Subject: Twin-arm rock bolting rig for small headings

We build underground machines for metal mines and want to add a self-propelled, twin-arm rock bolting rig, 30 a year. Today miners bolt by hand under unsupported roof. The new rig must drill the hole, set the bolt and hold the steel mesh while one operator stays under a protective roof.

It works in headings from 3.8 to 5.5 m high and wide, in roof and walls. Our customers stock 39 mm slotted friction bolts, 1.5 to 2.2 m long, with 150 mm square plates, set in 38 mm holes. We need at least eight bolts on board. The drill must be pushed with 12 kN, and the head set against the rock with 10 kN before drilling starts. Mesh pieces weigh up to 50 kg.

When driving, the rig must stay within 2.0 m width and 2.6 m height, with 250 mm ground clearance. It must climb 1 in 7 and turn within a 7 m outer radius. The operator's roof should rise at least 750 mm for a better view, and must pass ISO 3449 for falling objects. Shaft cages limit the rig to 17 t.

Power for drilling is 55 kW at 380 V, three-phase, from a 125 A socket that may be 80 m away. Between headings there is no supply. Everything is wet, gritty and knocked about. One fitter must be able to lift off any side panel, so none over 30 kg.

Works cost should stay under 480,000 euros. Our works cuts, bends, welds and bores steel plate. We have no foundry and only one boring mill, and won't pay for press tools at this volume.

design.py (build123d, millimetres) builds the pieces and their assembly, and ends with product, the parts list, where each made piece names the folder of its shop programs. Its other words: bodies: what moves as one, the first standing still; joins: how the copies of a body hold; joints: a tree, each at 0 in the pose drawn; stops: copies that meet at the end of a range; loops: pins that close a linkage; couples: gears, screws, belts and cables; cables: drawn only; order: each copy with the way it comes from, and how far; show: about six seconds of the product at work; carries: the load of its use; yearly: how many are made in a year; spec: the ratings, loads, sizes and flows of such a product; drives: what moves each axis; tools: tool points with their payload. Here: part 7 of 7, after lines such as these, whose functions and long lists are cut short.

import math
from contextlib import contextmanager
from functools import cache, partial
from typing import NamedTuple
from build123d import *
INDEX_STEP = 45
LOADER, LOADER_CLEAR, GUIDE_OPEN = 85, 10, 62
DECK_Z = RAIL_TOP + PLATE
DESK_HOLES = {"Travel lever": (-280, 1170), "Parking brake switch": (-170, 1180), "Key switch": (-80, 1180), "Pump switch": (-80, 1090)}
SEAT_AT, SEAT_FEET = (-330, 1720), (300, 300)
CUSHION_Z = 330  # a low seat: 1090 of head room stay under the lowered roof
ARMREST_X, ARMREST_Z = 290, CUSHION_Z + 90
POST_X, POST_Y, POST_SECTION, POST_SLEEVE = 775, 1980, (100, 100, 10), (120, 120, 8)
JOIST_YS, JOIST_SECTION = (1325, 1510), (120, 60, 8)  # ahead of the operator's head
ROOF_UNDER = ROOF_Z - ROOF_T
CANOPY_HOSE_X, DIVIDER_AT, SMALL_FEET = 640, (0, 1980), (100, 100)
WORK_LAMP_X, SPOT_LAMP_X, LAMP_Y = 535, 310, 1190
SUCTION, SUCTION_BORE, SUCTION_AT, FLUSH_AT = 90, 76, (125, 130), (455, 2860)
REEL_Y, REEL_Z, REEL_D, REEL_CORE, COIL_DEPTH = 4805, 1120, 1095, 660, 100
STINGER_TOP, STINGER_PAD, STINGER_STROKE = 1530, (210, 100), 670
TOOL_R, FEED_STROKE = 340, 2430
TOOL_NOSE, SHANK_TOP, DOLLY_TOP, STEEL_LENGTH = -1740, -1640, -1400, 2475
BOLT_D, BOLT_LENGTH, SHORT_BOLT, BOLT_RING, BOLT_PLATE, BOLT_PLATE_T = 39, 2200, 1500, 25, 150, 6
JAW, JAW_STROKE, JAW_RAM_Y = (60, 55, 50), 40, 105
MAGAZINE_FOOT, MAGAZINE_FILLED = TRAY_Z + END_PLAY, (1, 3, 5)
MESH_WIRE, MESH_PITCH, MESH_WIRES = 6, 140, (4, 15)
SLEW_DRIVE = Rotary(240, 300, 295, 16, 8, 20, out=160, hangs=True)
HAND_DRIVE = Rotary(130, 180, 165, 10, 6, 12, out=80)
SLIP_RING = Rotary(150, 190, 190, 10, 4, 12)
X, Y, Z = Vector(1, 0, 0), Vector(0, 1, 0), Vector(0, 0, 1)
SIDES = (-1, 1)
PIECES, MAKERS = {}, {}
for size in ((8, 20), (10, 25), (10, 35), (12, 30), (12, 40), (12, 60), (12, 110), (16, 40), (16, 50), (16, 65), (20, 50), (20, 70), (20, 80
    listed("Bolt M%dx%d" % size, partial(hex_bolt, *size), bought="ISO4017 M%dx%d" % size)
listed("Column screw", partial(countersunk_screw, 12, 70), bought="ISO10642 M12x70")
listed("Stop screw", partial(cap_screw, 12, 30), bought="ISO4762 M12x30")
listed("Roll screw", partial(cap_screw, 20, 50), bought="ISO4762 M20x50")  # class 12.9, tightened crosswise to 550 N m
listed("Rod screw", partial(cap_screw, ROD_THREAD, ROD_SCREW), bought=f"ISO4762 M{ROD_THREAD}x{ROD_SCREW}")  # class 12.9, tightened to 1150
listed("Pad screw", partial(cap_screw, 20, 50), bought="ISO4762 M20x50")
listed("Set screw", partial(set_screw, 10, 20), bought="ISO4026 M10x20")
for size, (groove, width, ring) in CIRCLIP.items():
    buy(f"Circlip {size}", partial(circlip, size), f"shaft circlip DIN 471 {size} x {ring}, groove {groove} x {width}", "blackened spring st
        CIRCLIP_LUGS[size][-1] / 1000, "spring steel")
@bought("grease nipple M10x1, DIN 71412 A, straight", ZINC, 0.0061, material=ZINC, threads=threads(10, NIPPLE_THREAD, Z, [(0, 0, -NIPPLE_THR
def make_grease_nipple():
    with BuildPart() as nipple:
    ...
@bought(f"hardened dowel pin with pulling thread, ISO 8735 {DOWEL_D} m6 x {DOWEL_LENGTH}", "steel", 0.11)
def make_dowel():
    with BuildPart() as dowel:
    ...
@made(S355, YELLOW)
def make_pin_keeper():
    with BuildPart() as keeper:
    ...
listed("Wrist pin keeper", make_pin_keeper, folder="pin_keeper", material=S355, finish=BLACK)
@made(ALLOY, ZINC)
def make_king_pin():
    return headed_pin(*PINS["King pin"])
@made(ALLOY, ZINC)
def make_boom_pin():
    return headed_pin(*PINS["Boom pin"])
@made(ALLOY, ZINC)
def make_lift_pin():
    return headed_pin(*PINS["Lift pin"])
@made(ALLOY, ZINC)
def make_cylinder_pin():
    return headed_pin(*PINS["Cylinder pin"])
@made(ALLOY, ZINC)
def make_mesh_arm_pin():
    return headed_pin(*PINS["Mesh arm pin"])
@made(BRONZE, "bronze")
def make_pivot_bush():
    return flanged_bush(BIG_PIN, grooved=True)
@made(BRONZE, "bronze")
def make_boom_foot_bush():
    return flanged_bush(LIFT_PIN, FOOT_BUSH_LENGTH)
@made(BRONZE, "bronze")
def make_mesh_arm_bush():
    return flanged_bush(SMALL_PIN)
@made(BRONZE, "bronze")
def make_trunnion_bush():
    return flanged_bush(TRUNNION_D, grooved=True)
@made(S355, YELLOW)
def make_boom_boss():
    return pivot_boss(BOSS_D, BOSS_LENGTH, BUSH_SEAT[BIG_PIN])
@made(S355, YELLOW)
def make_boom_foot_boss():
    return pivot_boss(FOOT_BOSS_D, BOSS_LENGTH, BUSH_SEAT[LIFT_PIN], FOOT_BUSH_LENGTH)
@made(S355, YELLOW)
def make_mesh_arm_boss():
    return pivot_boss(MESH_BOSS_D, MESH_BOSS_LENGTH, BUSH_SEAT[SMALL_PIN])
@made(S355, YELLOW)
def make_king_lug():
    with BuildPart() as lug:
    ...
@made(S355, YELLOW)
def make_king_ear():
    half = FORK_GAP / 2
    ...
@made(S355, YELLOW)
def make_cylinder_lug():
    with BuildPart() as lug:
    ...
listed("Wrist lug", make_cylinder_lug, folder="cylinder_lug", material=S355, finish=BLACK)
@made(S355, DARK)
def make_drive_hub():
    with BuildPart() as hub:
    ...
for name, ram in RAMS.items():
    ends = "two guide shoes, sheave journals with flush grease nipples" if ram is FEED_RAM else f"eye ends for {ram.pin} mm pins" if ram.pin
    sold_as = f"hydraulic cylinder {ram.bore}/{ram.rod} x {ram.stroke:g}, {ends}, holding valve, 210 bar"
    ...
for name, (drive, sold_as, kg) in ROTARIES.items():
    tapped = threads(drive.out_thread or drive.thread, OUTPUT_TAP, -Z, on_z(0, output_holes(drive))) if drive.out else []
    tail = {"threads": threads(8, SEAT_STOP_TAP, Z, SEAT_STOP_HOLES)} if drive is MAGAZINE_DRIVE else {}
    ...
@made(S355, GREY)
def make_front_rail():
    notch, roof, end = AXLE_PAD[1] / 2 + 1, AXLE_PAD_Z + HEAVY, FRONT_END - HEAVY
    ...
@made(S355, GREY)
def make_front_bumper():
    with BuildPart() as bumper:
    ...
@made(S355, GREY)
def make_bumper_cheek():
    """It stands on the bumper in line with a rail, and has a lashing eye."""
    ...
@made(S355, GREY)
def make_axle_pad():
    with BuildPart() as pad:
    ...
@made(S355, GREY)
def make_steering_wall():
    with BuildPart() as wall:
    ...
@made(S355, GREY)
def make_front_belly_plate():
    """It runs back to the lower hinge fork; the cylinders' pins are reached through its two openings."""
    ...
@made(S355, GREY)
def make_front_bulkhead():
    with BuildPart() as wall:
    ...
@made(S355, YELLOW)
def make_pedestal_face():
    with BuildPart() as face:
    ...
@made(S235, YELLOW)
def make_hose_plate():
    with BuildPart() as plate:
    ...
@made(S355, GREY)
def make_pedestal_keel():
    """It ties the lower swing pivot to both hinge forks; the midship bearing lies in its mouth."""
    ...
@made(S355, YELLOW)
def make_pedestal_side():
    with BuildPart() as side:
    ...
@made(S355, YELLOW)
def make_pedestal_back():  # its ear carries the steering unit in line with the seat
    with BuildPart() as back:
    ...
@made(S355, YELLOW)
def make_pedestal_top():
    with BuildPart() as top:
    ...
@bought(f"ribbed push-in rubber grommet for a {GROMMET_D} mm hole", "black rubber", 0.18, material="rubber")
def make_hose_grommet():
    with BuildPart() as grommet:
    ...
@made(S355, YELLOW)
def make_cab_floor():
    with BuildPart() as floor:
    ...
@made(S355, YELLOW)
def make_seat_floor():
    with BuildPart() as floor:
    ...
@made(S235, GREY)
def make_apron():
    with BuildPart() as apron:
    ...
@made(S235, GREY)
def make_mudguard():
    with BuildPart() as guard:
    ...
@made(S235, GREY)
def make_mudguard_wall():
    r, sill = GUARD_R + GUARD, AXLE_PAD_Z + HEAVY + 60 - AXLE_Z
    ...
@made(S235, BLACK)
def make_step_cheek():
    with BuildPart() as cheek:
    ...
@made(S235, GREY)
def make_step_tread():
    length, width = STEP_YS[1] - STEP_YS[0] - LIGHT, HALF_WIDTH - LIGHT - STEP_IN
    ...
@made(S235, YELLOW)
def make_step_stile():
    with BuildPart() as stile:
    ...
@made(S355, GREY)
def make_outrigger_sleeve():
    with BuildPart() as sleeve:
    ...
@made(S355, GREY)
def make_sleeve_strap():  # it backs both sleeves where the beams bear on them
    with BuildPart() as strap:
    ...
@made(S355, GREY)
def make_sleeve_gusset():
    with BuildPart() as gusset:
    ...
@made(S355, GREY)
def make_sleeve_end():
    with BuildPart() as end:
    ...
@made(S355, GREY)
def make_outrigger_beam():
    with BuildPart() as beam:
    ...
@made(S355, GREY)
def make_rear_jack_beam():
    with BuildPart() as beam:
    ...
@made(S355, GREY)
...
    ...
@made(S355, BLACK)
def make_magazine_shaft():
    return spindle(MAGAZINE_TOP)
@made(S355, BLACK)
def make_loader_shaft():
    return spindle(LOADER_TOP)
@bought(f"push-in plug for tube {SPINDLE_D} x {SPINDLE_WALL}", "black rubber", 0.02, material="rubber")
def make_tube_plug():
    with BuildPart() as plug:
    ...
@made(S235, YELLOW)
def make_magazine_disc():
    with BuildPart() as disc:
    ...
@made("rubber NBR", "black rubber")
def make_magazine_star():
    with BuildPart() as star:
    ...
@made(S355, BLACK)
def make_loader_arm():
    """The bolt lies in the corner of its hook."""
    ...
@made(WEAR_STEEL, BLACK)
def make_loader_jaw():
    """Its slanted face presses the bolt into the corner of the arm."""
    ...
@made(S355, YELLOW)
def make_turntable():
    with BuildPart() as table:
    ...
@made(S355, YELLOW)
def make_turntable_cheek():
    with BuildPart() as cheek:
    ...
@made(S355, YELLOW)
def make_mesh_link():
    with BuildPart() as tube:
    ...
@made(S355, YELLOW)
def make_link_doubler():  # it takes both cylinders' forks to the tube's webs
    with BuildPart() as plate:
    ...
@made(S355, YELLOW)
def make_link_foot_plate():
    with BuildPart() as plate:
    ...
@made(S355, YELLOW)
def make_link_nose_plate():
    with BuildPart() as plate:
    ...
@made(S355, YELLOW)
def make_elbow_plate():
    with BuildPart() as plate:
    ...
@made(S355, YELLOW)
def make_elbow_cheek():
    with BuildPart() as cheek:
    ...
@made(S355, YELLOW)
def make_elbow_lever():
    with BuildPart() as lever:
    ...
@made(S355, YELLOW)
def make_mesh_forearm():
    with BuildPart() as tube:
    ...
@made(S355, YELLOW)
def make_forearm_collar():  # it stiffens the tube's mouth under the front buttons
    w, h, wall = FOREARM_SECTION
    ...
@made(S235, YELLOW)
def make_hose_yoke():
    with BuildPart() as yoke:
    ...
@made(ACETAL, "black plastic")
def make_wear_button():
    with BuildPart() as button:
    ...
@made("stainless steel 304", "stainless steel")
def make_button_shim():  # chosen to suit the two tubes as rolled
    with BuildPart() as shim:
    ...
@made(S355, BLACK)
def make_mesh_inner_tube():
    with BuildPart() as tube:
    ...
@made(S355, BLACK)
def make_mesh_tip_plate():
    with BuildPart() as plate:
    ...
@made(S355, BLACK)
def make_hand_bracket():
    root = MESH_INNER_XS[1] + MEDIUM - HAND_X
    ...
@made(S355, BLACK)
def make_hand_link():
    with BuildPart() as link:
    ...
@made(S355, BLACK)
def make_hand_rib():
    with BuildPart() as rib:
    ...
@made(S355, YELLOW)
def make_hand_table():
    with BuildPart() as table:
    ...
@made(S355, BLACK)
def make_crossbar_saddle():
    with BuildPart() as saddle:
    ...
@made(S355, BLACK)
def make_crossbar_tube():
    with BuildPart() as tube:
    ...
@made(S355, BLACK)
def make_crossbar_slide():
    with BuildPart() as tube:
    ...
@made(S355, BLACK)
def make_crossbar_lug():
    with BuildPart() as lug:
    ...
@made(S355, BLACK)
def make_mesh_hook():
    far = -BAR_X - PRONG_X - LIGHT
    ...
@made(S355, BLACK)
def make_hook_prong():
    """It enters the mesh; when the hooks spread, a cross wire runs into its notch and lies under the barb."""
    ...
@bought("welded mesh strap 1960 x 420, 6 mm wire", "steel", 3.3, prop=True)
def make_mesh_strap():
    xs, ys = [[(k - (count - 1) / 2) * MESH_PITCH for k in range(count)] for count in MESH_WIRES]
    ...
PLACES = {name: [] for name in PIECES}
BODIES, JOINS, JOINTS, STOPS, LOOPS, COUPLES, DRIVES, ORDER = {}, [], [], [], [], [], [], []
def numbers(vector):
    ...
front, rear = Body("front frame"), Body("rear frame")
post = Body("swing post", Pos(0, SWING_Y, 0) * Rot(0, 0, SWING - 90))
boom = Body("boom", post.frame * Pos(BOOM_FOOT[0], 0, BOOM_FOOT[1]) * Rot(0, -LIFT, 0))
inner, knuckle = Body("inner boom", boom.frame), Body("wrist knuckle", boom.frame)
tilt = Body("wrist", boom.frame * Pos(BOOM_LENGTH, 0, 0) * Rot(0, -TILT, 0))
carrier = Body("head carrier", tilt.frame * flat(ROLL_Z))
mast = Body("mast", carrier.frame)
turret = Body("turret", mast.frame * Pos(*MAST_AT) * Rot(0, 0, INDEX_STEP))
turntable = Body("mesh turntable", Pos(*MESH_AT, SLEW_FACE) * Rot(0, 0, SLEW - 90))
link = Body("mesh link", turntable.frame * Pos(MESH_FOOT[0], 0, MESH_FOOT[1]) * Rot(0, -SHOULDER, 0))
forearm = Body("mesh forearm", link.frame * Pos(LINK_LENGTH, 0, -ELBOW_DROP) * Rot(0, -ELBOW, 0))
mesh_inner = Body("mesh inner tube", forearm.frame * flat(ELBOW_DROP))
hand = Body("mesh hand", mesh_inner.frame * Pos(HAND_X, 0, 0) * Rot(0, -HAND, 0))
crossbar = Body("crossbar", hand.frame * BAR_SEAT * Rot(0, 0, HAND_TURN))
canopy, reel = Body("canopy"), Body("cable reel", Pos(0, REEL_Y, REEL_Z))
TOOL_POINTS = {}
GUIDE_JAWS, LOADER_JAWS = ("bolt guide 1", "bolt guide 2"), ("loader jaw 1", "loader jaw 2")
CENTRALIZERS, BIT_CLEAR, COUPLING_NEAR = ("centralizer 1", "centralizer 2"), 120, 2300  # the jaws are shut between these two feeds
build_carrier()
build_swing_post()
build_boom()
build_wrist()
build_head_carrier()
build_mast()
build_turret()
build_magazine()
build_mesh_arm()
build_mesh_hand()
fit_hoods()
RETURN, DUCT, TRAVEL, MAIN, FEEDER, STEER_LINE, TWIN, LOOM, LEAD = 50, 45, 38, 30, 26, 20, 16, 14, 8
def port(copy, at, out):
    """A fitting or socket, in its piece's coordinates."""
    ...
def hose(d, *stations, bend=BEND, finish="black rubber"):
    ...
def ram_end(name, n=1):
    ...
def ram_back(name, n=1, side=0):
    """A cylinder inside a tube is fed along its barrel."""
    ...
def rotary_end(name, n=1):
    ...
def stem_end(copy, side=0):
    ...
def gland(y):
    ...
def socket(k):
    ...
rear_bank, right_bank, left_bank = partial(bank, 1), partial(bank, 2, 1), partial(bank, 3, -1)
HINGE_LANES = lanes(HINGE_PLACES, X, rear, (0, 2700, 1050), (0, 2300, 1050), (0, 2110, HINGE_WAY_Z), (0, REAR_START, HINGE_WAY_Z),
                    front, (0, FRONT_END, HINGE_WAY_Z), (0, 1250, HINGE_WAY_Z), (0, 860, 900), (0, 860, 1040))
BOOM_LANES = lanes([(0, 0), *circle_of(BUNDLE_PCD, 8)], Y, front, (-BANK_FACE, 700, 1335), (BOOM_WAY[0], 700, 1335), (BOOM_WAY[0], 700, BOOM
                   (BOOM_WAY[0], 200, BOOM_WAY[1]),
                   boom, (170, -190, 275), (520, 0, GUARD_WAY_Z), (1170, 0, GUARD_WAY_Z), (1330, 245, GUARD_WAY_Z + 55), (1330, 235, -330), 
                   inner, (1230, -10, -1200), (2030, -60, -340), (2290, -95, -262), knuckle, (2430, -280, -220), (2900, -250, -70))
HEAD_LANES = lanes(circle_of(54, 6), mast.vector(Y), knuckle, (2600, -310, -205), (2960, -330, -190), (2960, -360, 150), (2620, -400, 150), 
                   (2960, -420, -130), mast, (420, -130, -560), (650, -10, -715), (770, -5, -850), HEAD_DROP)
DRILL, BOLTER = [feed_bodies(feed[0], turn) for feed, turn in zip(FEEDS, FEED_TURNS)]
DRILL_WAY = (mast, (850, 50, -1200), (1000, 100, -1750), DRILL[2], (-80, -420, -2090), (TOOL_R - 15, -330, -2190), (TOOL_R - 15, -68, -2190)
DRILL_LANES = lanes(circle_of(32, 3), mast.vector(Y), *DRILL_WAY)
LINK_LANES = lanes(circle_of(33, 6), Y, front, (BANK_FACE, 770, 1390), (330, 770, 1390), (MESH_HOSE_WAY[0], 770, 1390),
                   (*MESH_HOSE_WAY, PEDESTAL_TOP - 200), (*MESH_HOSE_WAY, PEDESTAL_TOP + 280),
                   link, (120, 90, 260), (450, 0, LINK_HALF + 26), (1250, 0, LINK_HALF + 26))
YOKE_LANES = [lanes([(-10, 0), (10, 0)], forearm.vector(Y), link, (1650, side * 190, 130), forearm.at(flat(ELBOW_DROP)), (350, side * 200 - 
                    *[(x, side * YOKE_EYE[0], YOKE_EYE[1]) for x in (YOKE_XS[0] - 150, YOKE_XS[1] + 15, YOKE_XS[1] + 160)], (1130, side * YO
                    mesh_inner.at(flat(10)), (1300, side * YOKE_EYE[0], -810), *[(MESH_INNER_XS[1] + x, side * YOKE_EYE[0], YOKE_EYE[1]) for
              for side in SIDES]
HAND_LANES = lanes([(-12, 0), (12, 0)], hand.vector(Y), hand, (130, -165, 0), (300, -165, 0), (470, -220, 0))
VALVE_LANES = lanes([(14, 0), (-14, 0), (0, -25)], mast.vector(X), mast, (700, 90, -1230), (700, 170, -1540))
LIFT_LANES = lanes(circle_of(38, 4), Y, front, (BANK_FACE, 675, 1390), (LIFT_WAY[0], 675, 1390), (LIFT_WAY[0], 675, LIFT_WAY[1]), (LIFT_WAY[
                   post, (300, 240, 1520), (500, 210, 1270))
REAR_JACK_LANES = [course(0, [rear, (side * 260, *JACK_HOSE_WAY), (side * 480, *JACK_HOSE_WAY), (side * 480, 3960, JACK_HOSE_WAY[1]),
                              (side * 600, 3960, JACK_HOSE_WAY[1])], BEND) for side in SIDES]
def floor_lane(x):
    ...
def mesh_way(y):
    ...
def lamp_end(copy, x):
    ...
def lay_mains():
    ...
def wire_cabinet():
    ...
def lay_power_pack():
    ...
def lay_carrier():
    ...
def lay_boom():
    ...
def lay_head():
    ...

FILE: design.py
def lay_mesh_arm():
    hose(TWIN, left_bank(1, 0), front, (-40, 750, 1220), port("Slew actuator housing-1", (60, 0, -SLEW_DRIVE.length), -Z))
    hose(TWIN, left_bank(1, 1), front, (170, 700, 1320), mesh_way(-34), turntable, (350, 220, 110), ram_end("Shoulder"))
    hose(TWIN, left_bank(2, 1), front, (170, 870, 1360), mesh_way(34), turntable, (0, 290, 150), link, (330, 115, 0), (930, 115, 0), (930, 115, -325), ram_end("Elbow"))
    for lane, side in zip(LINK_LANES[2::3], SIDES):
        hose(TWIN, lane, link, (1520, side * -9, 80), ram_back("Mesh telescope", side=side))
    hose(TWIN, LINK_LANES[0], YOKE_LANES[0][0], HAND_LANES[0], hand, (550, -230, 100), ram_end("Crossbar", 1))
    hose(TWIN, LINK_LANES[1], YOKE_LANES[0][1], HAND_LANES[1], ram_end("Crossbar", 2))
    hose(TWIN, LINK_LANES[3], YOKE_LANES[1][0], mesh_inner, (2080, 150, 100), (2060, 150, -120),
         port("Hand lift actuator housing-1", (0, HAND_DRIVE.d / 2, -100), Y))
    hose(TWIN, LINK_LANES[4], YOKE_LANES[1][1], mesh_inner, (2430, 0, 110), rotary_end("Hand turn actuator"))


def lay_controls():
    starter = partial(port, "Diesel engine-1")
    hose(LOOM, port("Battery-1", (0, 190, 245), Z), port("Battery-2", (0, -190, 245), Z))
    hose(LOOM, port("Battery-1", (0, -190, 245), Z), rear, (750, 4270, 1440), (-180, 4340, 1340), (-180, 4110, 1340), (-480, 4070, 1340),
         starter((-235, -10, 320), Y))
    hose(LOOM, port("Battery-2", (0, 190, 245), Z), rear, (540, 5240, 1190), port("Battery isolator-1", (0, 70, 55), Y))
    hose(LOOM, port("Battery isolator-1", (0, -70, 55), -Y), rear, (430, 5000, 1300), (470, 4260, 1240), (-480, 4260, 1230), (-480, 4590, 1420), (-370, 4590, 1420), (-340, 4590, 1300), starter((-235, -10, 280), Y))
    hose(LOOM, gland(60), rear, (-530, 3010, 1500), (-570, 3540, 1500), starter((-270, -120, 300), -X))
    hose(LEAD, gland(-130), rear, (230, 2820, 1610), (230, 4340, 1610), (710, 4340, 1610), port("Battery-1", (-9, -190, 236), -X))
    hose(LEAD, gland(30), rear, (-550, 2980, 1530), stem_end("Head lamp-3"))
    hose(LEAD, gland(0), rear, (480, 2950, 1500), (480, 5400, 1500), stem_end("Head lamp-4"))
    hose(LEAD, gland(-30), rear, (-550, 2920, 1510), (-510, 4220, 1560), stem_end("Emergency stop-4"))
    hose(LEAD, gland(-60), rear, (-550, 2890, 1970), port("Tank head-1", (0, -35, 28), -Y))
    hose(LEAD, gland(-90), rear_bank(-1, 6, 0))
    hose(LEAD, rear_bank(1, 6, 1), rear, (130, 3038, 1500), (FLUSH_AT[0], 2905, 1500), port("Flushing valve-1", (0, 45, 165), Z))
    for side, y in zip(SIDES, (-45, 0)):
        hose(LEAD, *[port("Flushing valve-1", (side * 20, *coil), X * side) for coil in ((45, 156), (y, 122))])
    hose(LEAD, gland(-220), rear, (-500, 2730, 1560), (-500, 3440, 1560), starter((-180, -220, 540), -X))
    hose(LEAD, port("Slip ring housing-1", (0, SLIP_RING.d / 2, -160), Y), rear, (-530, REEL_Y, 1360), (-550, 4300, 1360), (-550, 3300, 1360), (-500, 3082, 1400), rear_bank(-1, 5, 2))
    hose(LOOM, gland(-190), rear, (0, 2740, 1610), HINGE_LANES[2], socket(8))
    hose(LOOM, socket(0), front, (-450, 1030, 1350), (-500, 790, 1300), right_bank(6, 3))
    hose(LEAD, socket(5), front, (370, 1000, 1370), (370, 870, 1310), left_bank(6, 3))
    hose(LEAD, gland(-160), rear, (12, 2760, 1610), HINGE_LANES[5], front, (12, 820, 1250), (-360, 630, 1250), (-800, 620, 1250), stem_end("Emergency stop-1", -1))
    hose(LEAD, stem_end("Emergency stop-1", 1), front, (-790, 620, 1520), (-600, 650, 1520), (-600, 640, 1400), (600, 640, 1400), stem_end("Emergency stop-2", -1))
    hose(LEAD, stem_end("Emergency stop-2", 1), front, (610, 790, 1400), (430, 790, 1400), (430, 1100, DECK_Z + LEAD), (100, 1530, DECK_Z + LEAD),
         (SEAT_AT[0] - ARMREST_X - 25, 1530, DECK_Z + LEAD), stem_end("Emergency stop-3"))
    for k, piece in enumerate(list(DESK_HOLES)[:3], 1):
        hose(LEAD, socket(k), front, (15 * k - 60, 1000, 1350), (15 * k - 60, 1000, 1880), stem_end(f"{piece}-1", 1))
    hose(LEAD, stem_end("Key switch-1", -1), stem_end("Pump switch-1", -1))
    hose(LEAD, socket(6), front, (60, 1020, 1250), (10, 760, 1250), (-600, 760, 1250), stem_end("Display-1"))
    hose(LEAD, socket(7), front, (-430, 1020, 1280), (-700, 450, 1300), stem_end("Head lamp-1"))
    hose(LEAD, socket(4), front, (170, 1010, DECK_Z + TWIN), port("Pedal-2", (42, 35, TWIN), X))
    hose(LEAD, port("Pedal-2", (-42, 35, TWIN), -X), port("Pedal-1", (42, 35, TWIN), X))
    hose(LEAD, socket(11), front, (480, 1020, 1340), (600, 600, 1360), stem_end("Head lamp-2"))
    hose(LEAD, socket(9), front, (160, 1015, DECK_Z + TWIN), (-100, 1480, DECK_Z + TWIN), port("Seat-1", (60, -110, TWIN), -Y))
    for copy, side, y in (("Joystick-1", -1, -90), ("Joystick-2", 1, -90), ("Mode switch-1", 1, -60)):
        seat = port("Seat-1", (side * 110, y, CUSHION_Z - 150), X * side)
        hose(LEAD, seat, seat.body, (side * (ARMREST_X - 110), -60, 0), stem_end(copy))
    lamps = ["Work lamp-2", "Spot lamp-2", "Spot lamp-1", "Work lamp-1"]
    under = ROOF_UNDER - JOIST_SECTION[1] - LEAD
    hose(LEAD, socket(10), front, (170, 1020, 1040), (CANOPY_HOSE_X, 1010, 1040), floor_lane(CANOPY_HOSE_X), front, (720, 1760, DECK_Z + TWIN), (720, POST_Y - 70, DECK_Z + TWIN),
         canopy, (720, POST_Y - 70, under), (WORK_LAMP_X, LAMP_Y + 300, under), port(lamps[0], (0, -45, ROOF_UNDER - under), -Y))
    for one, other in zip(lamps, lamps[1:]):
        hose(LEAD, lamp_end(one, -12), lamp_end(other, 12))


CABLES = []
lay_mains()
wire_cabinet()
lay_power_pack()
lay_boom()
lay_mesh_arm()
lay_carrier()
lay_head()
lay_controls()

AIM = {"boom swing": -25, "boom lift": -4, "boom telescope": 200, "wrist swing": -25, "wrist tilt": 2, "head roll": -14}
GRIP_MESH = {"hand extension 1": 52, "hand extension 2": 52}
OFFER_MESH = {"mesh slew": 38.2, "mesh lift": -10, "mesh elbow": -12.2, "mesh telescope": 560, "hand lift": 22.5, "hand turn": 50}
STINGER_SET = 120 - STINGER_STROKE
BOLT_HOME = STINGER_TOP + STINGER_SET - 2 * MESH_WIRE - BOLT_PLATE_T - DOLLY_TOP

def copies(piece):
    return [place * MAKERS[piece]() for place in PLACES[piece]]


if __name__ == "__main__":
    assembly = Compound(children=[
        *copies("Bolt M8x20"),  # Bolt M8x20
        *copies("Bolt M10x25"),  # Bolt M10x25
        *copies("Bolt M10x35"),  # Bolt M10x35
        *copies("Bolt M12x30"),  # Bolt M12x30
        *copies("Bolt M12x40"),  # Bolt M12x40
        *copies("Bolt M12x60"),  # Bolt M12x60
        *copies("Bolt M12x110"),  # Bolt M12x110
        *copies("Bolt M16x40"),  # Bolt M16x40
        *copies("Bolt M16x50"),  # Bolt M16x50
        *copies("Bolt M16x65"),  # Bolt M16x65
        *copies("Bolt M20x50"),  # Bolt M20x50
        *copies("Bolt M20x70"),  # Bolt M20x70
        *copies("Bolt M20x80"),  # Bolt M20x80
        *copies("Column screw"),  # Column screw
        *copies("Stop screw"),  # Stop screw
        *copies("Roll screw"),  # Roll screw
        *copies("Rod screw"),  # Rod screw
        *copies("Pad screw"),  # Pad screw
        *copies("Set screw"),  # Set screw
        *copies("Circlip 25"),  # Circlip 25
        *copies("Circlip 40"),  # Circlip 40
        *copies("Circlip 60"),  # Circlip 60
        *copies("Circlip 80"),  # Circlip 80
        *copies("Grease nipple"),  # Grease nipple
        *copies("Dowel"),  # Dowel
        *copies("Pin keeper"),  # Pin keeper
        *copies("Wrist pin keeper"),  # Wrist pin keeper
        *copies("King pin"),  # King pin
        *copies("Boom pin"),  # Boom pin
        *copies("Lift pin"),  # Lift pin
        *copies("Cylinder pin"),  # Cylinder pin
        *copies("Mesh arm pin"),  # Mesh arm pin
        *copies("Pivot bush"),  # Pivot bush
        *copies("Boom foot bush"),  # Boom foot bush
        *copies("Mesh arm bush"),  # Mesh arm bush
        *copies("Trunnion bush"),  # Trunnion bush
        *copies("Boom boss"),  # Boom boss
        *copies("Boom foot boss"),  # Boom foot boss
        *copies("Mesh arm boss"),  # Mesh arm boss
        *copies("King lug"),  # King lug
        *copies("King ear"),  # King ear
        *copies("Cylinder lug"),  # Cylinder lug
        *copies("Wrist lug"),  # Wrist lug
        *copies("Drive hub"),  # Drive hub
        *copies("Steering cylinder barrel"),  # Steering cylinder barrel
        *copies("Steering cylinder rod"),  # Steering cylinder rod
        *copies("Swing cylinder barrel"),  # Swing cylinder barrel
        *copies("Swing cylinder rod"),  # Swing cylinder rod
        *copies("Lift cylinder barrel"),  # Lift cylinder barrel
        *copies("Lift cylinder rod"),  # Lift cylinder rod
        *copies("Tilt cylinder barrel"),  # Tilt cylinder barrel
        *copies("Tilt cylinder rod"),  # Tilt cylinder rod
        *copies("Telescope cylinder barrel"),  # Telescope cylinder barrel
        *copies("Telescope cylinder rod"),  # Telescope cylinder rod
        *copies("Outrigger cylinder barrel"),  # Outrigger cylinder barrel
        *copies("Outrigger cylinder rod"),  # Outrigger cylinder rod
        *copies("Canopy cylinder barrel"),  # Canopy cylinder barrel
        *copies("Canopy cylinder rod"),  # Canopy cylinder rod
        *copies("Advance cylinder barrel"),  # Advance cylinder barrel
        *copies("Advance cylinder rod"),  # Advance cylinder rod
        *copies("Stinger cylinder barrel"),  # Stinger cylinder barrel
        *copies("Stinger cylinder rod"),  # Stinger cylinder rod
        *copies("Feed cylinder barrel"),  # Feed cylinder barrel
        *copies("Feed cylinder rod"),  # Feed cylinder rod
        *copies("Shoulder cylinder barrel"),  # Shoulder cylinder barrel
        *copies("Shoulder cylinder rod"),  # Shoulder cylinder rod
        *copies("Elbow cylinder barrel"),  # Elbow cylinder barrel
        *copies("Elbow cylinder rod"),  # Elbow cylinder rod
        *copies("Mesh telescope cylinder barrel"),  # Mesh telescope cylinder barrel
        *copies("Mesh telescope cylinder rod"),  # Mesh telescope cylinder rod
        *copies("Crossbar cylinder barrel"),  # Crossbar cylinder barrel
        *copies("Crossbar cylinder rod"),  # Crossbar cylinder rod
        *copies("Roll actuator housing"),  # Roll actuator housing
        *copies("Roll actuator shaft"),  # Roll actuator shaft
        *copies("Slew actuator housing"),  # Slew actuator housing
        *copies("Slew actuator shaft"),  # Slew actuator shaft
        *copies("Hand lift actuator housing"),  # Hand lift actuator housing
        *copies("Hand lift actuator shaft"),  # Hand lift actuator shaft
        *copies("Hand turn actuator housing"),  # Hand turn actuator housing
        *copies("Hand turn actuator shaft"),  # Hand turn actuator shaft
        *copies("Index actuator housing"),  # Index actuator housing
        *copies("Index actuator shaft"),  # Index actuator shaft
        *copies("Loader actuator housing"),  # Loader actuator housing
        *copies("Loader actuator shaft"),  # Loader actuator shaft
        *copies("Magazine actuator housing"),  # Magazine actuator housing
        *copies("Magazine actuator shaft"),  # Magazine actuator shaft
        *copies("Reel motor housing"),  # Reel motor housing
        *copies("Reel motor shaft"),  # Reel motor shaft
        *copies("Slip ring housing"),  # Slip ring housing
        *copies("Slip ring shaft"),  # Slip ring shaft
        *copies("Front rail"),  # Front rail
        *copies("Front bumper"),  # Front bumper
        *copies("Bumper cheek"),  # Bumper cheek
        *copies("Axle pad"),  # Axle pad
        *copies("Steering wall"),  # Steering wall
        *copies("Front belly plate"),  # Front belly plate
        *copies("Front bulkhead"),  # Front bulkhead
        *copies("Pedestal face"),  # Pedestal face
        *copies("Hose plate"),  # Hose plate
        *copies("Pedestal keel"),  # Pedestal keel
        *copies("Pedestal side"),  # Pedestal side
        *copies("Pedestal back"),  # Pedestal back
        *copies("Pedestal top"),  # Pedestal top
        *copies("Hose grommet"),  # Hose grommet
        *copies("Cab floor"),  # Cab floor
        *copies("Seat floor"),  # Seat floor
        *copies("Apron"),  # Apron
        *copies("Mudguard"),  # Mudguard
        *copies("Mudguard wall"),  # Mudguard wall
        *copies("Step cheek"),  # Step cheek
        *copies("Step tread"),  # Step tread
        *copies("Step stile"),  # Step stile
        *copies("Outrigger sleeve"),  # Outrigger sleeve
        *copies("Sleeve strap"),  # Sleeve strap
        *copies("Sleeve gusset"),  # Sleeve gusset
        *copies("Sleeve end"),  # Sleeve end
        *copies("Outrigger beam"),  # Outrigger beam
        *copies("Rear jack beam"),  # Rear jack beam
        *copies("Jack plate"),  # Jack plate
        *copies("Jack gusset"),  # Jack gusset
        *copies("Jack barrel"),  # Jack barrel
        *copies("Jack rod"),  # Jack rod
        *copies("Jack foot"),  # Jack foot
        *copies("Front axle"),  # Front axle
        *copies("Rear axle"),  # Rear axle
        *copies("Axle pinion"),  # Axle pinion
        *copies("Front hub"),  # Front hub
        *copies("Rear hub"),  # Rear hub
        *copies("Wheel rim"),  # Wheel rim
        *copies("Tyre"),  # Tyre
        *copies("Front cardan shaft"),  # Front cardan shaft
        *copies("Cardan sleeve"),  # Cardan sleeve
        *copies("Cardan slip"),  # Cardan slip
        *copies("Cardan yoke"),  # Cardan yoke
        *copies("Midship bearing"),  # Midship bearing
        *copies("Rear drive shaft"),  # Rear drive shaft
        *copies("Drop box"),  # Drop box
        *copies("Console wrap"),  # Console wrap
        *copies("Console back"),  # Console back
        *copies("Console outer side"),  # Console outer side
        *copies("Console inner side"),  # Console inner side
        *copies("Console lug"),  # Console lug
        *copies("Panel nut"),  # Panel nut
        *copies("Head lamp"),  # Head lamp
        *copies("Head lamp lens"),  # Head lamp lens
        *copies("Work lamp"),  # Work lamp
        *copies("Work lamp lens"),  # Work lamp lens
        *copies("Spot lamp"),  # Spot lamp
        *copies("Display"),  # Display
        *copies("Pressure gauge"),  # Pressure gauge
        *copies("Joystick"),  # Joystick
        *copies("Emergency stop"),  # Emergency stop
        *copies("Travel lever"),  # Travel lever
        *copies("Key switch"),  # Key switch
        *copies("Pump switch"),  # Pump switch
        *copies("Parking brake switch"),  # Parking brake switch
        *copies("Mode switch"),  # Mode switch
        *copies("Control desk"),  # Control desk
        *copies("Pedal"),  # Pedal
        *copies("Valve bank"),  # Valve bank
        *copies("Controller"),  # Controller
        *copies("Steering unit"),  # Steering unit
        *copies("Seat"),  # Seat
        *copies("Flow divider"),  # Flow divider
        *copies("Post sleeve"),  # Post sleeve
        *copies("Sleeve foot"),  # Sleeve foot
        *copies("Post cap"),  # Post cap
        *copies("Sill rib"),  # Sill rib
        *copies("Post brace"),  # Post brace
        *copies("Canopy post"),  # Canopy post
        *copies("Canopy cross beam"),  # Canopy cross beam
        *copies("Canopy joist"),  # Canopy joist
        *copies("Canopy rafter"),  # Canopy rafter
        *copies("Canopy roof"),  # Canopy roof
        *copies("Canopy brow"),  # Canopy brow
        *copies("Canopy back"),  # Canopy back
        *copies("Rear rail"),  # Rear rail
        *copies("Tail rail"),  # Tail rail
        *copies("Rear bulkhead"),  # Rear bulkhead
        *copies("Lock lug"),  # Lock lug
        *copies("Lock pin"),  # Lock pin
        *copies("Rear belly plate"),  # Rear belly plate
        *copies("Cradle wall"),  # Cradle wall
        *copies("Trunnion plate"),  # Trunnion plate
        *copies("Engine deck"),  # Engine deck
        *copies("Rear bumper"),  # Rear bumper
        *copies("Wing wall"),  # Wing wall
        *copies("Left wing top"),  # Left wing top
        *copies("Right wing top"),  # Right wing top
        *copies("Wing skirt"),  # Wing skirt
        *copies("Wing nose"),  # Wing nose
        *copies("Left tail shelf"),  # Left tail shelf
        *copies("Right tail shelf"),  # Right tail shelf
        *copies("Tail skirt"),  # Tail skirt
        *copies("Locker side"),  # Locker side
        *copies("Latch post"),  # Latch post
        *copies("Tail latch post"),  # Tail latch post
        *copies("Front hood post"),  # Front hood post
        *copies("Middle hood post"),  # Middle hood post
        *copies("Tail hood post"),  # Tail hood post
        *copies("Hood rail"),  # Hood rail
        *copies("Tail hood rail"),  # Tail hood rail
        *copies("Left hood door"),  # Left hood door
        *copies("Right hood door"),  # Right hood door
        *copies("Left hood side"),  # Left hood side
        *copies("Right hood side"),  # Right hood side
        *copies("Hood lid"),  # Hood lid
        *copies("Hood front"),  # Hood front
        *copies("Left tail side"),  # Left tail side
        *copies("Right tail side"),  # Right tail side
        *copies("Tail lid"),  # Tail lid
        *copies("Tail panel"),  # Tail panel
        *copies("Water inlet"),  # Water inlet
        *copies("Hood latch"),  # Hood latch
        *copies("Hood handle"),  # Hood handle
        *copies("Oil tank base"),  # Oil tank base
        *copies("Oil tank wrap"),  # Oil tank wrap
        *copies("Oil tank side"),  # Oil tank side
        *copies("Oil tank pump side"),  # Oil tank pump side
        *copies("Oil tank baffle"),  # Oil tank baffle
        *copies("Oil tank end"),  # Oil tank end
        *copies("Fuel tank base"),  # Fuel tank base
        *copies("Fuel tank wrap"),  # Fuel tank wrap
        *copies("Fuel tank side"),  # Fuel tank side
        *copies("Fuel tank end"),  # Fuel tank end
        *copies("Filler neck"),  # Filler neck
        *copies("Tank head"),  # Tank head
        *copies("Return filter"),  # Return filter
        *copies("Suction valve"),  # Suction valve
        *copies("Cleaning cover"),  # Cleaning cover
        *copies("Drain plug"),  # Drain plug
        *copies("Engine mount"),  # Engine mount
        *copies("Diesel engine"),  # Diesel engine
        *copies("Main motor"),  # Main motor
        *copies("Travel pump"),  # Travel pump
        *copies("Main pump"),  # Main pump
        *copies("Radiator"),  # Radiator
        *copies("Silencer"),  # Silencer
        *copies("Air filter"),  # Air filter
        *copies("Compressor"),  # Compressor
        *copies("Water pump"),  # Water pump
        *copies("Oil cooler"),  # Oil cooler
        *copies("Flushing valve"),  # Flushing valve
        *copies("Battery"),  # Battery
        *copies("Battery isolator"),  # Battery isolator
        *copies("Earth bar"),  # Earth bar
        *copies("Cabinet"),  # Cabinet
        *copies("Main switch"),  # Main switch
        *copies("Cabinet door"),  # Cabinet door
        *copies("Main breaker"),  # Main breaker
        *copies("Contactor"),  # Contactor
        *copies("Interlock"),  # Interlock
        *copies("Star-delta timer"),  # Star-delta timer
        *copies("Power supply"),  # Power supply
        *copies("Overload relay"),  # Overload relay
        *copies("Fuse block"),  # Fuse block
        *copies("Safety relay"),  # Safety relay
        *copies("Reel flange"),  # Reel flange
        *copies("Reel drum"),  # Reel drum
        *copies("Reel bearing plate"),  # Reel bearing plate
        *copies("Slip ring hub"),  # Slip ring hub
        *copies("Fairlead"),  # Fairlead
        *copies("Cable bush"),  # Cable bush
        *copies("Mains plug"),  # Mains plug
        *copies("Trailing cable"),  # Trailing cable
        *copies("Swing cheek"),  # Swing cheek
        *copies("Lever ring"),  # Lever ring
        *copies("Lift ring"),  # Lift ring
        *copies("Swing web"),  # Swing web
        *copies("Swing front"),  # Swing front
        *copies("Swing lid"),  # Swing lid
        *copies("Swing lever"),  # Swing lever
        *copies("Boom side"),  # Boom side
        *copies("Boom flange"),  # Boom flange
        *copies("Boom bulkhead"),  # Boom bulkhead
        *copies("Boom collar"),  # Boom collar
        *copies("Lift lug"),  # Lift lug
        *copies("Pin spacer"),  # Pin spacer
        *copies("Eye spacer"),  # Eye spacer
        *copies("Hose guard"),  # Hose guard
        *copies("Wear pad"),  # Wear pad
        *copies("Pad shim"),  # Pad shim
        *copies("Side pad peg"),  # Side pad peg
        *copies("Flange pad peg"),  # Flange pad peg
        *copies("Pad cover"),  # Pad cover
        *copies("Inner boom flange"),  # Inner boom flange
        *copies("Inner boom web"),  # Inner boom web
        *copies("Inner boom tail"),  # Inner boom tail
        *copies("Boom tip plate"),  # Boom tip plate
        *copies("Hose hanger"),  # Hose hanger
        *copies("Ring liner"),  # Ring liner
        *copies("Wrist actuator housing"),  # Wrist actuator housing
        *copies("Wrist actuator shaft"),  # Wrist actuator shaft
        *copies("Knuckle top"),  # Knuckle top
        *copies("Knuckle bottom"),  # Knuckle bottom
        *copies("Knuckle shim"),  # Knuckle shim
        *copies("Tilt lug"),  # Tilt lug
        *copies("Knuckle cheek"),  # Knuckle cheek
        *copies("Knuckle web"),  # Knuckle web
        *copies("Tilt arm"),  # Tilt arm
        *copies("Tilt back"),  # Tilt back
        *copies("Tilt front"),  # Tilt front
        *copies("Tilt deck"),  # Tilt deck
        *copies("Roll flange"),  # Roll flange
        *copies("Cowl stay"),  # Cowl stay
        *copies("Cowl wrap"),  # Cowl wrap
        *copies("Cowl side"),  # Cowl side
        *copies("Carrier back"),  # Carrier back
        *copies("Carrier guide"),  # Carrier guide
        *copies("Carrier side"),  # Carrier side
        *copies("Carrier mast side"),  # Carrier mast side
        *copies("Carrier lid"),  # Carrier lid
        *copies("Advance rod"),  # Advance rod
        *copies("Mast head"),  # Mast head
        *copies("Mast crown"),  # Mast crown
        *copies("Mast foot"),  # Mast foot
        *copies("Lower mast collar"),  # Lower mast collar
        *copies("Upper mast collar"),  # Upper mast collar
        *copies("Mast column"),  # Mast column
        *copies("Mast plug"),  # Mast plug
        *copies("Thrust collar"),  # Thrust collar
        *copies("Stinger pad"),  # Stinger pad
        *copies("Cross bracket"),  # Cross bracket
        *copies("Guide column"),  # Guide column
        *copies("Turret foot"),  # Turret foot
        *copies("Turret top"),  # Turret top
        *copies("Guide actuator housing"),  # Guide actuator housing
        *copies("Guide actuator shaft"),  # Guide actuator shaft
        *copies("Guide jaw"),  # Guide jaw
        *copies("Resin pipe"),  # Resin pipe
        *copies("Valve wall"),  # Valve wall
        *copies("Head valve block"),  # Head valve block
        *copies("Head module"),  # Head module
        *copies("Rope sheave"),  # Rope sheave
        *copies("Rope anchor"),  # Rope anchor
        *copies("Anchor block"),  # Anchor block
        *copies("Rope terminal"),  # Rope terminal
        *copies("Rope tensioner"),  # Rope tensioner
        *copies("Tool slide"),  # Tool slide
        *copies("Rope lug"),  # Rope lug
        *copies("Return lug"),  # Return lug
        *copies("Slide liner"),  # Slide liner
        *copies("Liner holder"),  # Liner holder
        *copies("Holder shim"),  # Holder shim
        *copies("Rock drill"),  # Rock drill
        *copies("Shank adapter"),  # Shank adapter
        *copies("Drill steel"),  # Drill steel
        *copies("Drill bit"),  # Drill bit
        *copies("Bolt driver"),  # Bolt driver
        *copies("Driver dolly"),  # Driver dolly
        *copies("Rock bolt"),  # Rock bolt
        *copies("Short rock bolt"),  # Short rock bolt
        *copies("Rock plate"),  # Rock plate
        *copies("Jaw cylinder barrel"),  # Jaw cylinder barrel
        *copies("Jaw cylinder rod"),  # Jaw cylinder rod
        *copies("Centralizer jaw"),  # Centralizer jaw
        *copies("Tray post"),  # Tray post
        *copies("Magazine tray"),  # Magazine tray
        *copies("Tray rim"),  # Tray rim
        *copies("Bolt seat"),  # Bolt seat
        *copies("Bolt seat collar"),  # Bolt seat collar
        *copies("Bolt seat stop"),  # Bolt seat stop
        *copies("Hose ring"),  # Hose ring
        *copies("Magazine shaft"),  # Magazine shaft
        *copies("Loader shaft"),  # Loader shaft
        *copies("Tube plug"),  # Tube plug
        *copies("Magazine disc"),  # Magazine disc
        *copies("Magazine star"),  # Magazine star
        *copies("Loader arm"),  # Loader arm
        *copies("Loader jaw"),  # Loader jaw
        *copies("Turntable"),  # Turntable
        *copies("Turntable cheek"),  # Turntable cheek
        *copies("Mesh link"),  # Mesh link
        *copies("Link doubler"),  # Link doubler
        *copies("Link foot plate"),  # Link foot plate
        *copies("Link nose plate"),  # Link nose plate
        *copies("Elbow plate"),  # Elbow plate
        *copies("Elbow cheek"),  # Elbow cheek
        *copies("Elbow lever"),  # Elbow lever
        *copies("Mesh forearm"),  # Mesh forearm
        *copies("Forearm collar"),  # Forearm collar
        *copies("Hose yoke"),  # Hose yoke
        *copies("Wear button"),  # Wear button
        *copies("Button shim"),  # Button shim
        *copies("Mesh inner tube"),  # Mesh inner tube
        *copies("Mesh tip plate"),  # Mesh tip plate
        *copies("Hand bracket"),  # Hand bracket
        *copies("Hand link"),  # Hand link
        *copies("Hand rib"),  # Hand rib
        *copies("Hand table"),  # Hand table
        *copies("Crossbar saddle"),  # Crossbar saddle
        *copies("Crossbar tube"),  # Crossbar tube
        *copies("Crossbar slide"),  # Crossbar slide
        *copies("Crossbar lug"),  # Crossbar lug
        *copies("Mesh hook"),  # Mesh hook
        *copies("Hook prong"),  # Hook prong
        *copies("Mesh strap"),  # Mesh strap
    ])

product = {
    "name": "Twin-arm underground rock bolting rig",
    "yearly": 30,
    "pieces": PIECES,
    "bodies": BODIES,
    "joins": JOINS,
    "joints": JOINTS,
    "stops": STOPS,
    "loops": LOOPS,
    "couples": COUPLES,
    "drives": DRIVES,
    "tools": [{"on": name, "at": numbers(at), "payload_kg": kg} for name, (at, kg) in TOOL_POINTS.items()],
    # Supplies
    #   380 V three-phase, 105 A: mains plug, trailing cable, slip ring 160 A, main switch 160 A, main breaker 125 A, star-delta
    #     contactors 80 A, overload relay, and two cables to the 55 kW motor. The earth core ends on the cabinet's stud;
    #     cabinet, motor and engine each have a lead to the earth bar on the frame.
    #     Starter: the coils' 24 V pass safety relay and overload contact to the timer. On the controller's start signal it pulls in the line
    #     contactor (1) and the star contactor (3), and after 6 s changes to delta (2); the interlock keeps star and delta from closing together.
    #   24 V, 40 A: power supply in the cabinet, alternator and two 12 V 120 Ah batteries in series, joined at the starter;
    #     the batteries lie behind their isolator and 250 A fuse.
    #     The fuse block feeds controller (10 W), head module (5 W), valve coils (30 W each), lamps (360 W), display and controls.
    #   Oil, 210 bar: tank, flooded DN 80 suction (0.9 m/s), main pump, three valve banks and the head valve block; back through cooler and filter
    #     by a DN 38 line (215 L/min, 3.2 m/s).
    #     Right bank: boom swing, wrist, roll, percussion, head supply. Left bank: lift, telescope, mesh arm, steering, front brakes,
    #     and both canopy cylinders through the flow divider. Each front bank works the jack and outrigger of its side.
    #       The left bank's limiters hold the mesh telescope to 80 bar (10 kN) and the hand extensions to 60 bar (3 kN).
    #     Rear bank: rear jacks, rear brakes, reel, compressor, water pump.
    #     Head valve block: advance, stinger, index, feeds, rotation, hammer, centralizer, bolt guide, loader, its jaws, magazine.
    #       Its reducing valves hold the loader's jaws to 20 bar (1 kN), the feeds to 140 bar (13.7 kN), the stinger to 17 bar (10.8 kN)
    #       and the advance's push to 140 bar (39 kN). Feed pressure pilots the stinger's valve down, so that the two press with 15.7 kN together.
    #   Travel: diesel engine, travel pump, two DN 25 spiral hoses to the motor on the drop box, shafts, axles with spring brakes.
    #     The loop's flushing oil is cooled in the radiator. Off the mains, the travel pump's gear pumps feed the rear bank and,
    #     behind the check valves of the main pump's two outlets, both front banks: every axis moves, slowly.
    #   Water, 12 bar: inlet, booster pump, oil cooler. Air, 7 bar: compressor. The flushing valve sends one of them to the rock drill.
    #     While the main motor runs and the drill takes no water, its third section lets the cooler's water out under the frame.
    # Signals: joysticks, mode switch and seat switch (through the seat's harness), pedals, travel lever, key, pump and parking brake switch go to the controller;
    #   display, valve banks, head module and cabinet are on its CAN bus. The rear bank's driver works the flushing valve and reads
    #   the end-of-cable switch, which stops travel; the tank's level and temperature switch goes to the cabinet.
    #   The axes have no encoders: they are placed by eye.
    #   With the seat empty, boom, head and mesh arm keep current only on the head's supply and the magazine's valve,
    #   and only the two-hand control plugged into the head module turns the magazine. It isn't among the pieces listed, and is ordered with each rig.
    #   The stinger's pressure switch is to cut the feed if the set doesn't fall as the feed builds up.
    #   The switch on the feeds' pilot line, which must show that build-up, is still missing.
    # Stop circuit: four mushroom switches (consoles, seat, tail), two NC channels in series, feed the safety relay. It drops all three
    #   contactors, stops the engine and takes the 24 V off all coils: the holding valves lock each axis and the spring brakes close.
    "cables": CABLES,
    "order": ORDER,
    "show": [
        {"move": {**AIM, **GRIP_MESH, "stinger": STINGER_SET, "head advance": -250}, "seconds": 1.0},
        {"move": OFFER_MESH, "seconds": 0.8},
        {"move": {"head advance": 0, "tool index": INDEX_STEP, "drill feed": BIT_CLEAR}, "seconds": 0.5},
        {"move": dict.fromkeys(CENTRALIZERS, -JAW_PARTED), "seconds": 0.2},
        {"move": {"drill feed": COUPLING_NEAR, "drill rotation": 630}, "seconds": 0.8, "steady": True},
        {"move": dict.fromkeys(CENTRALIZERS, 0), "seconds": 0.2},
        {"move": {"drill feed": FEED_STROKE, "drill rotation": 720}, "seconds": 0.2, "steady": True},
        {"move": {"drill feed": 0, "magazine": -MAGAZINE_FILLED[0] * MAGAZINE_STEP}, "seconds": 0.5},
        {"move": {"tool index": -INDEX_STEP, **dict.fromkeys(LOADER_JAWS, JAW_STROKE)}, "seconds": 0.5},
        {"move": {"bolt feed": 2000, "bolt loader": round(PICK - LOADER, 2)}, "seconds": 0.8},
        {"move": {**dict.fromkeys(GUIDE_JAWS, GUIDE_OPEN), **dict.fromkeys(LOADER_JAWS, 0)}, "seconds": 0.2},
        {"move": {"bolt feed": BOLT_HOME}, "seconds": 0.3},
    ],
    "carries": [{"on": ["Seat-1"], "newtons": 1000}],
    "spec": {
        "grams": 15_000_000,
        "volts": 380,
        "watts": 55_000,
        "loads": [{"on": on, "newtons": newtons, "way": numbers(mast.vector(-Z))} for on, newtons in (("Stinger pad-1", 10_000), ("Rock drill-1", 12_000))],
    },
}
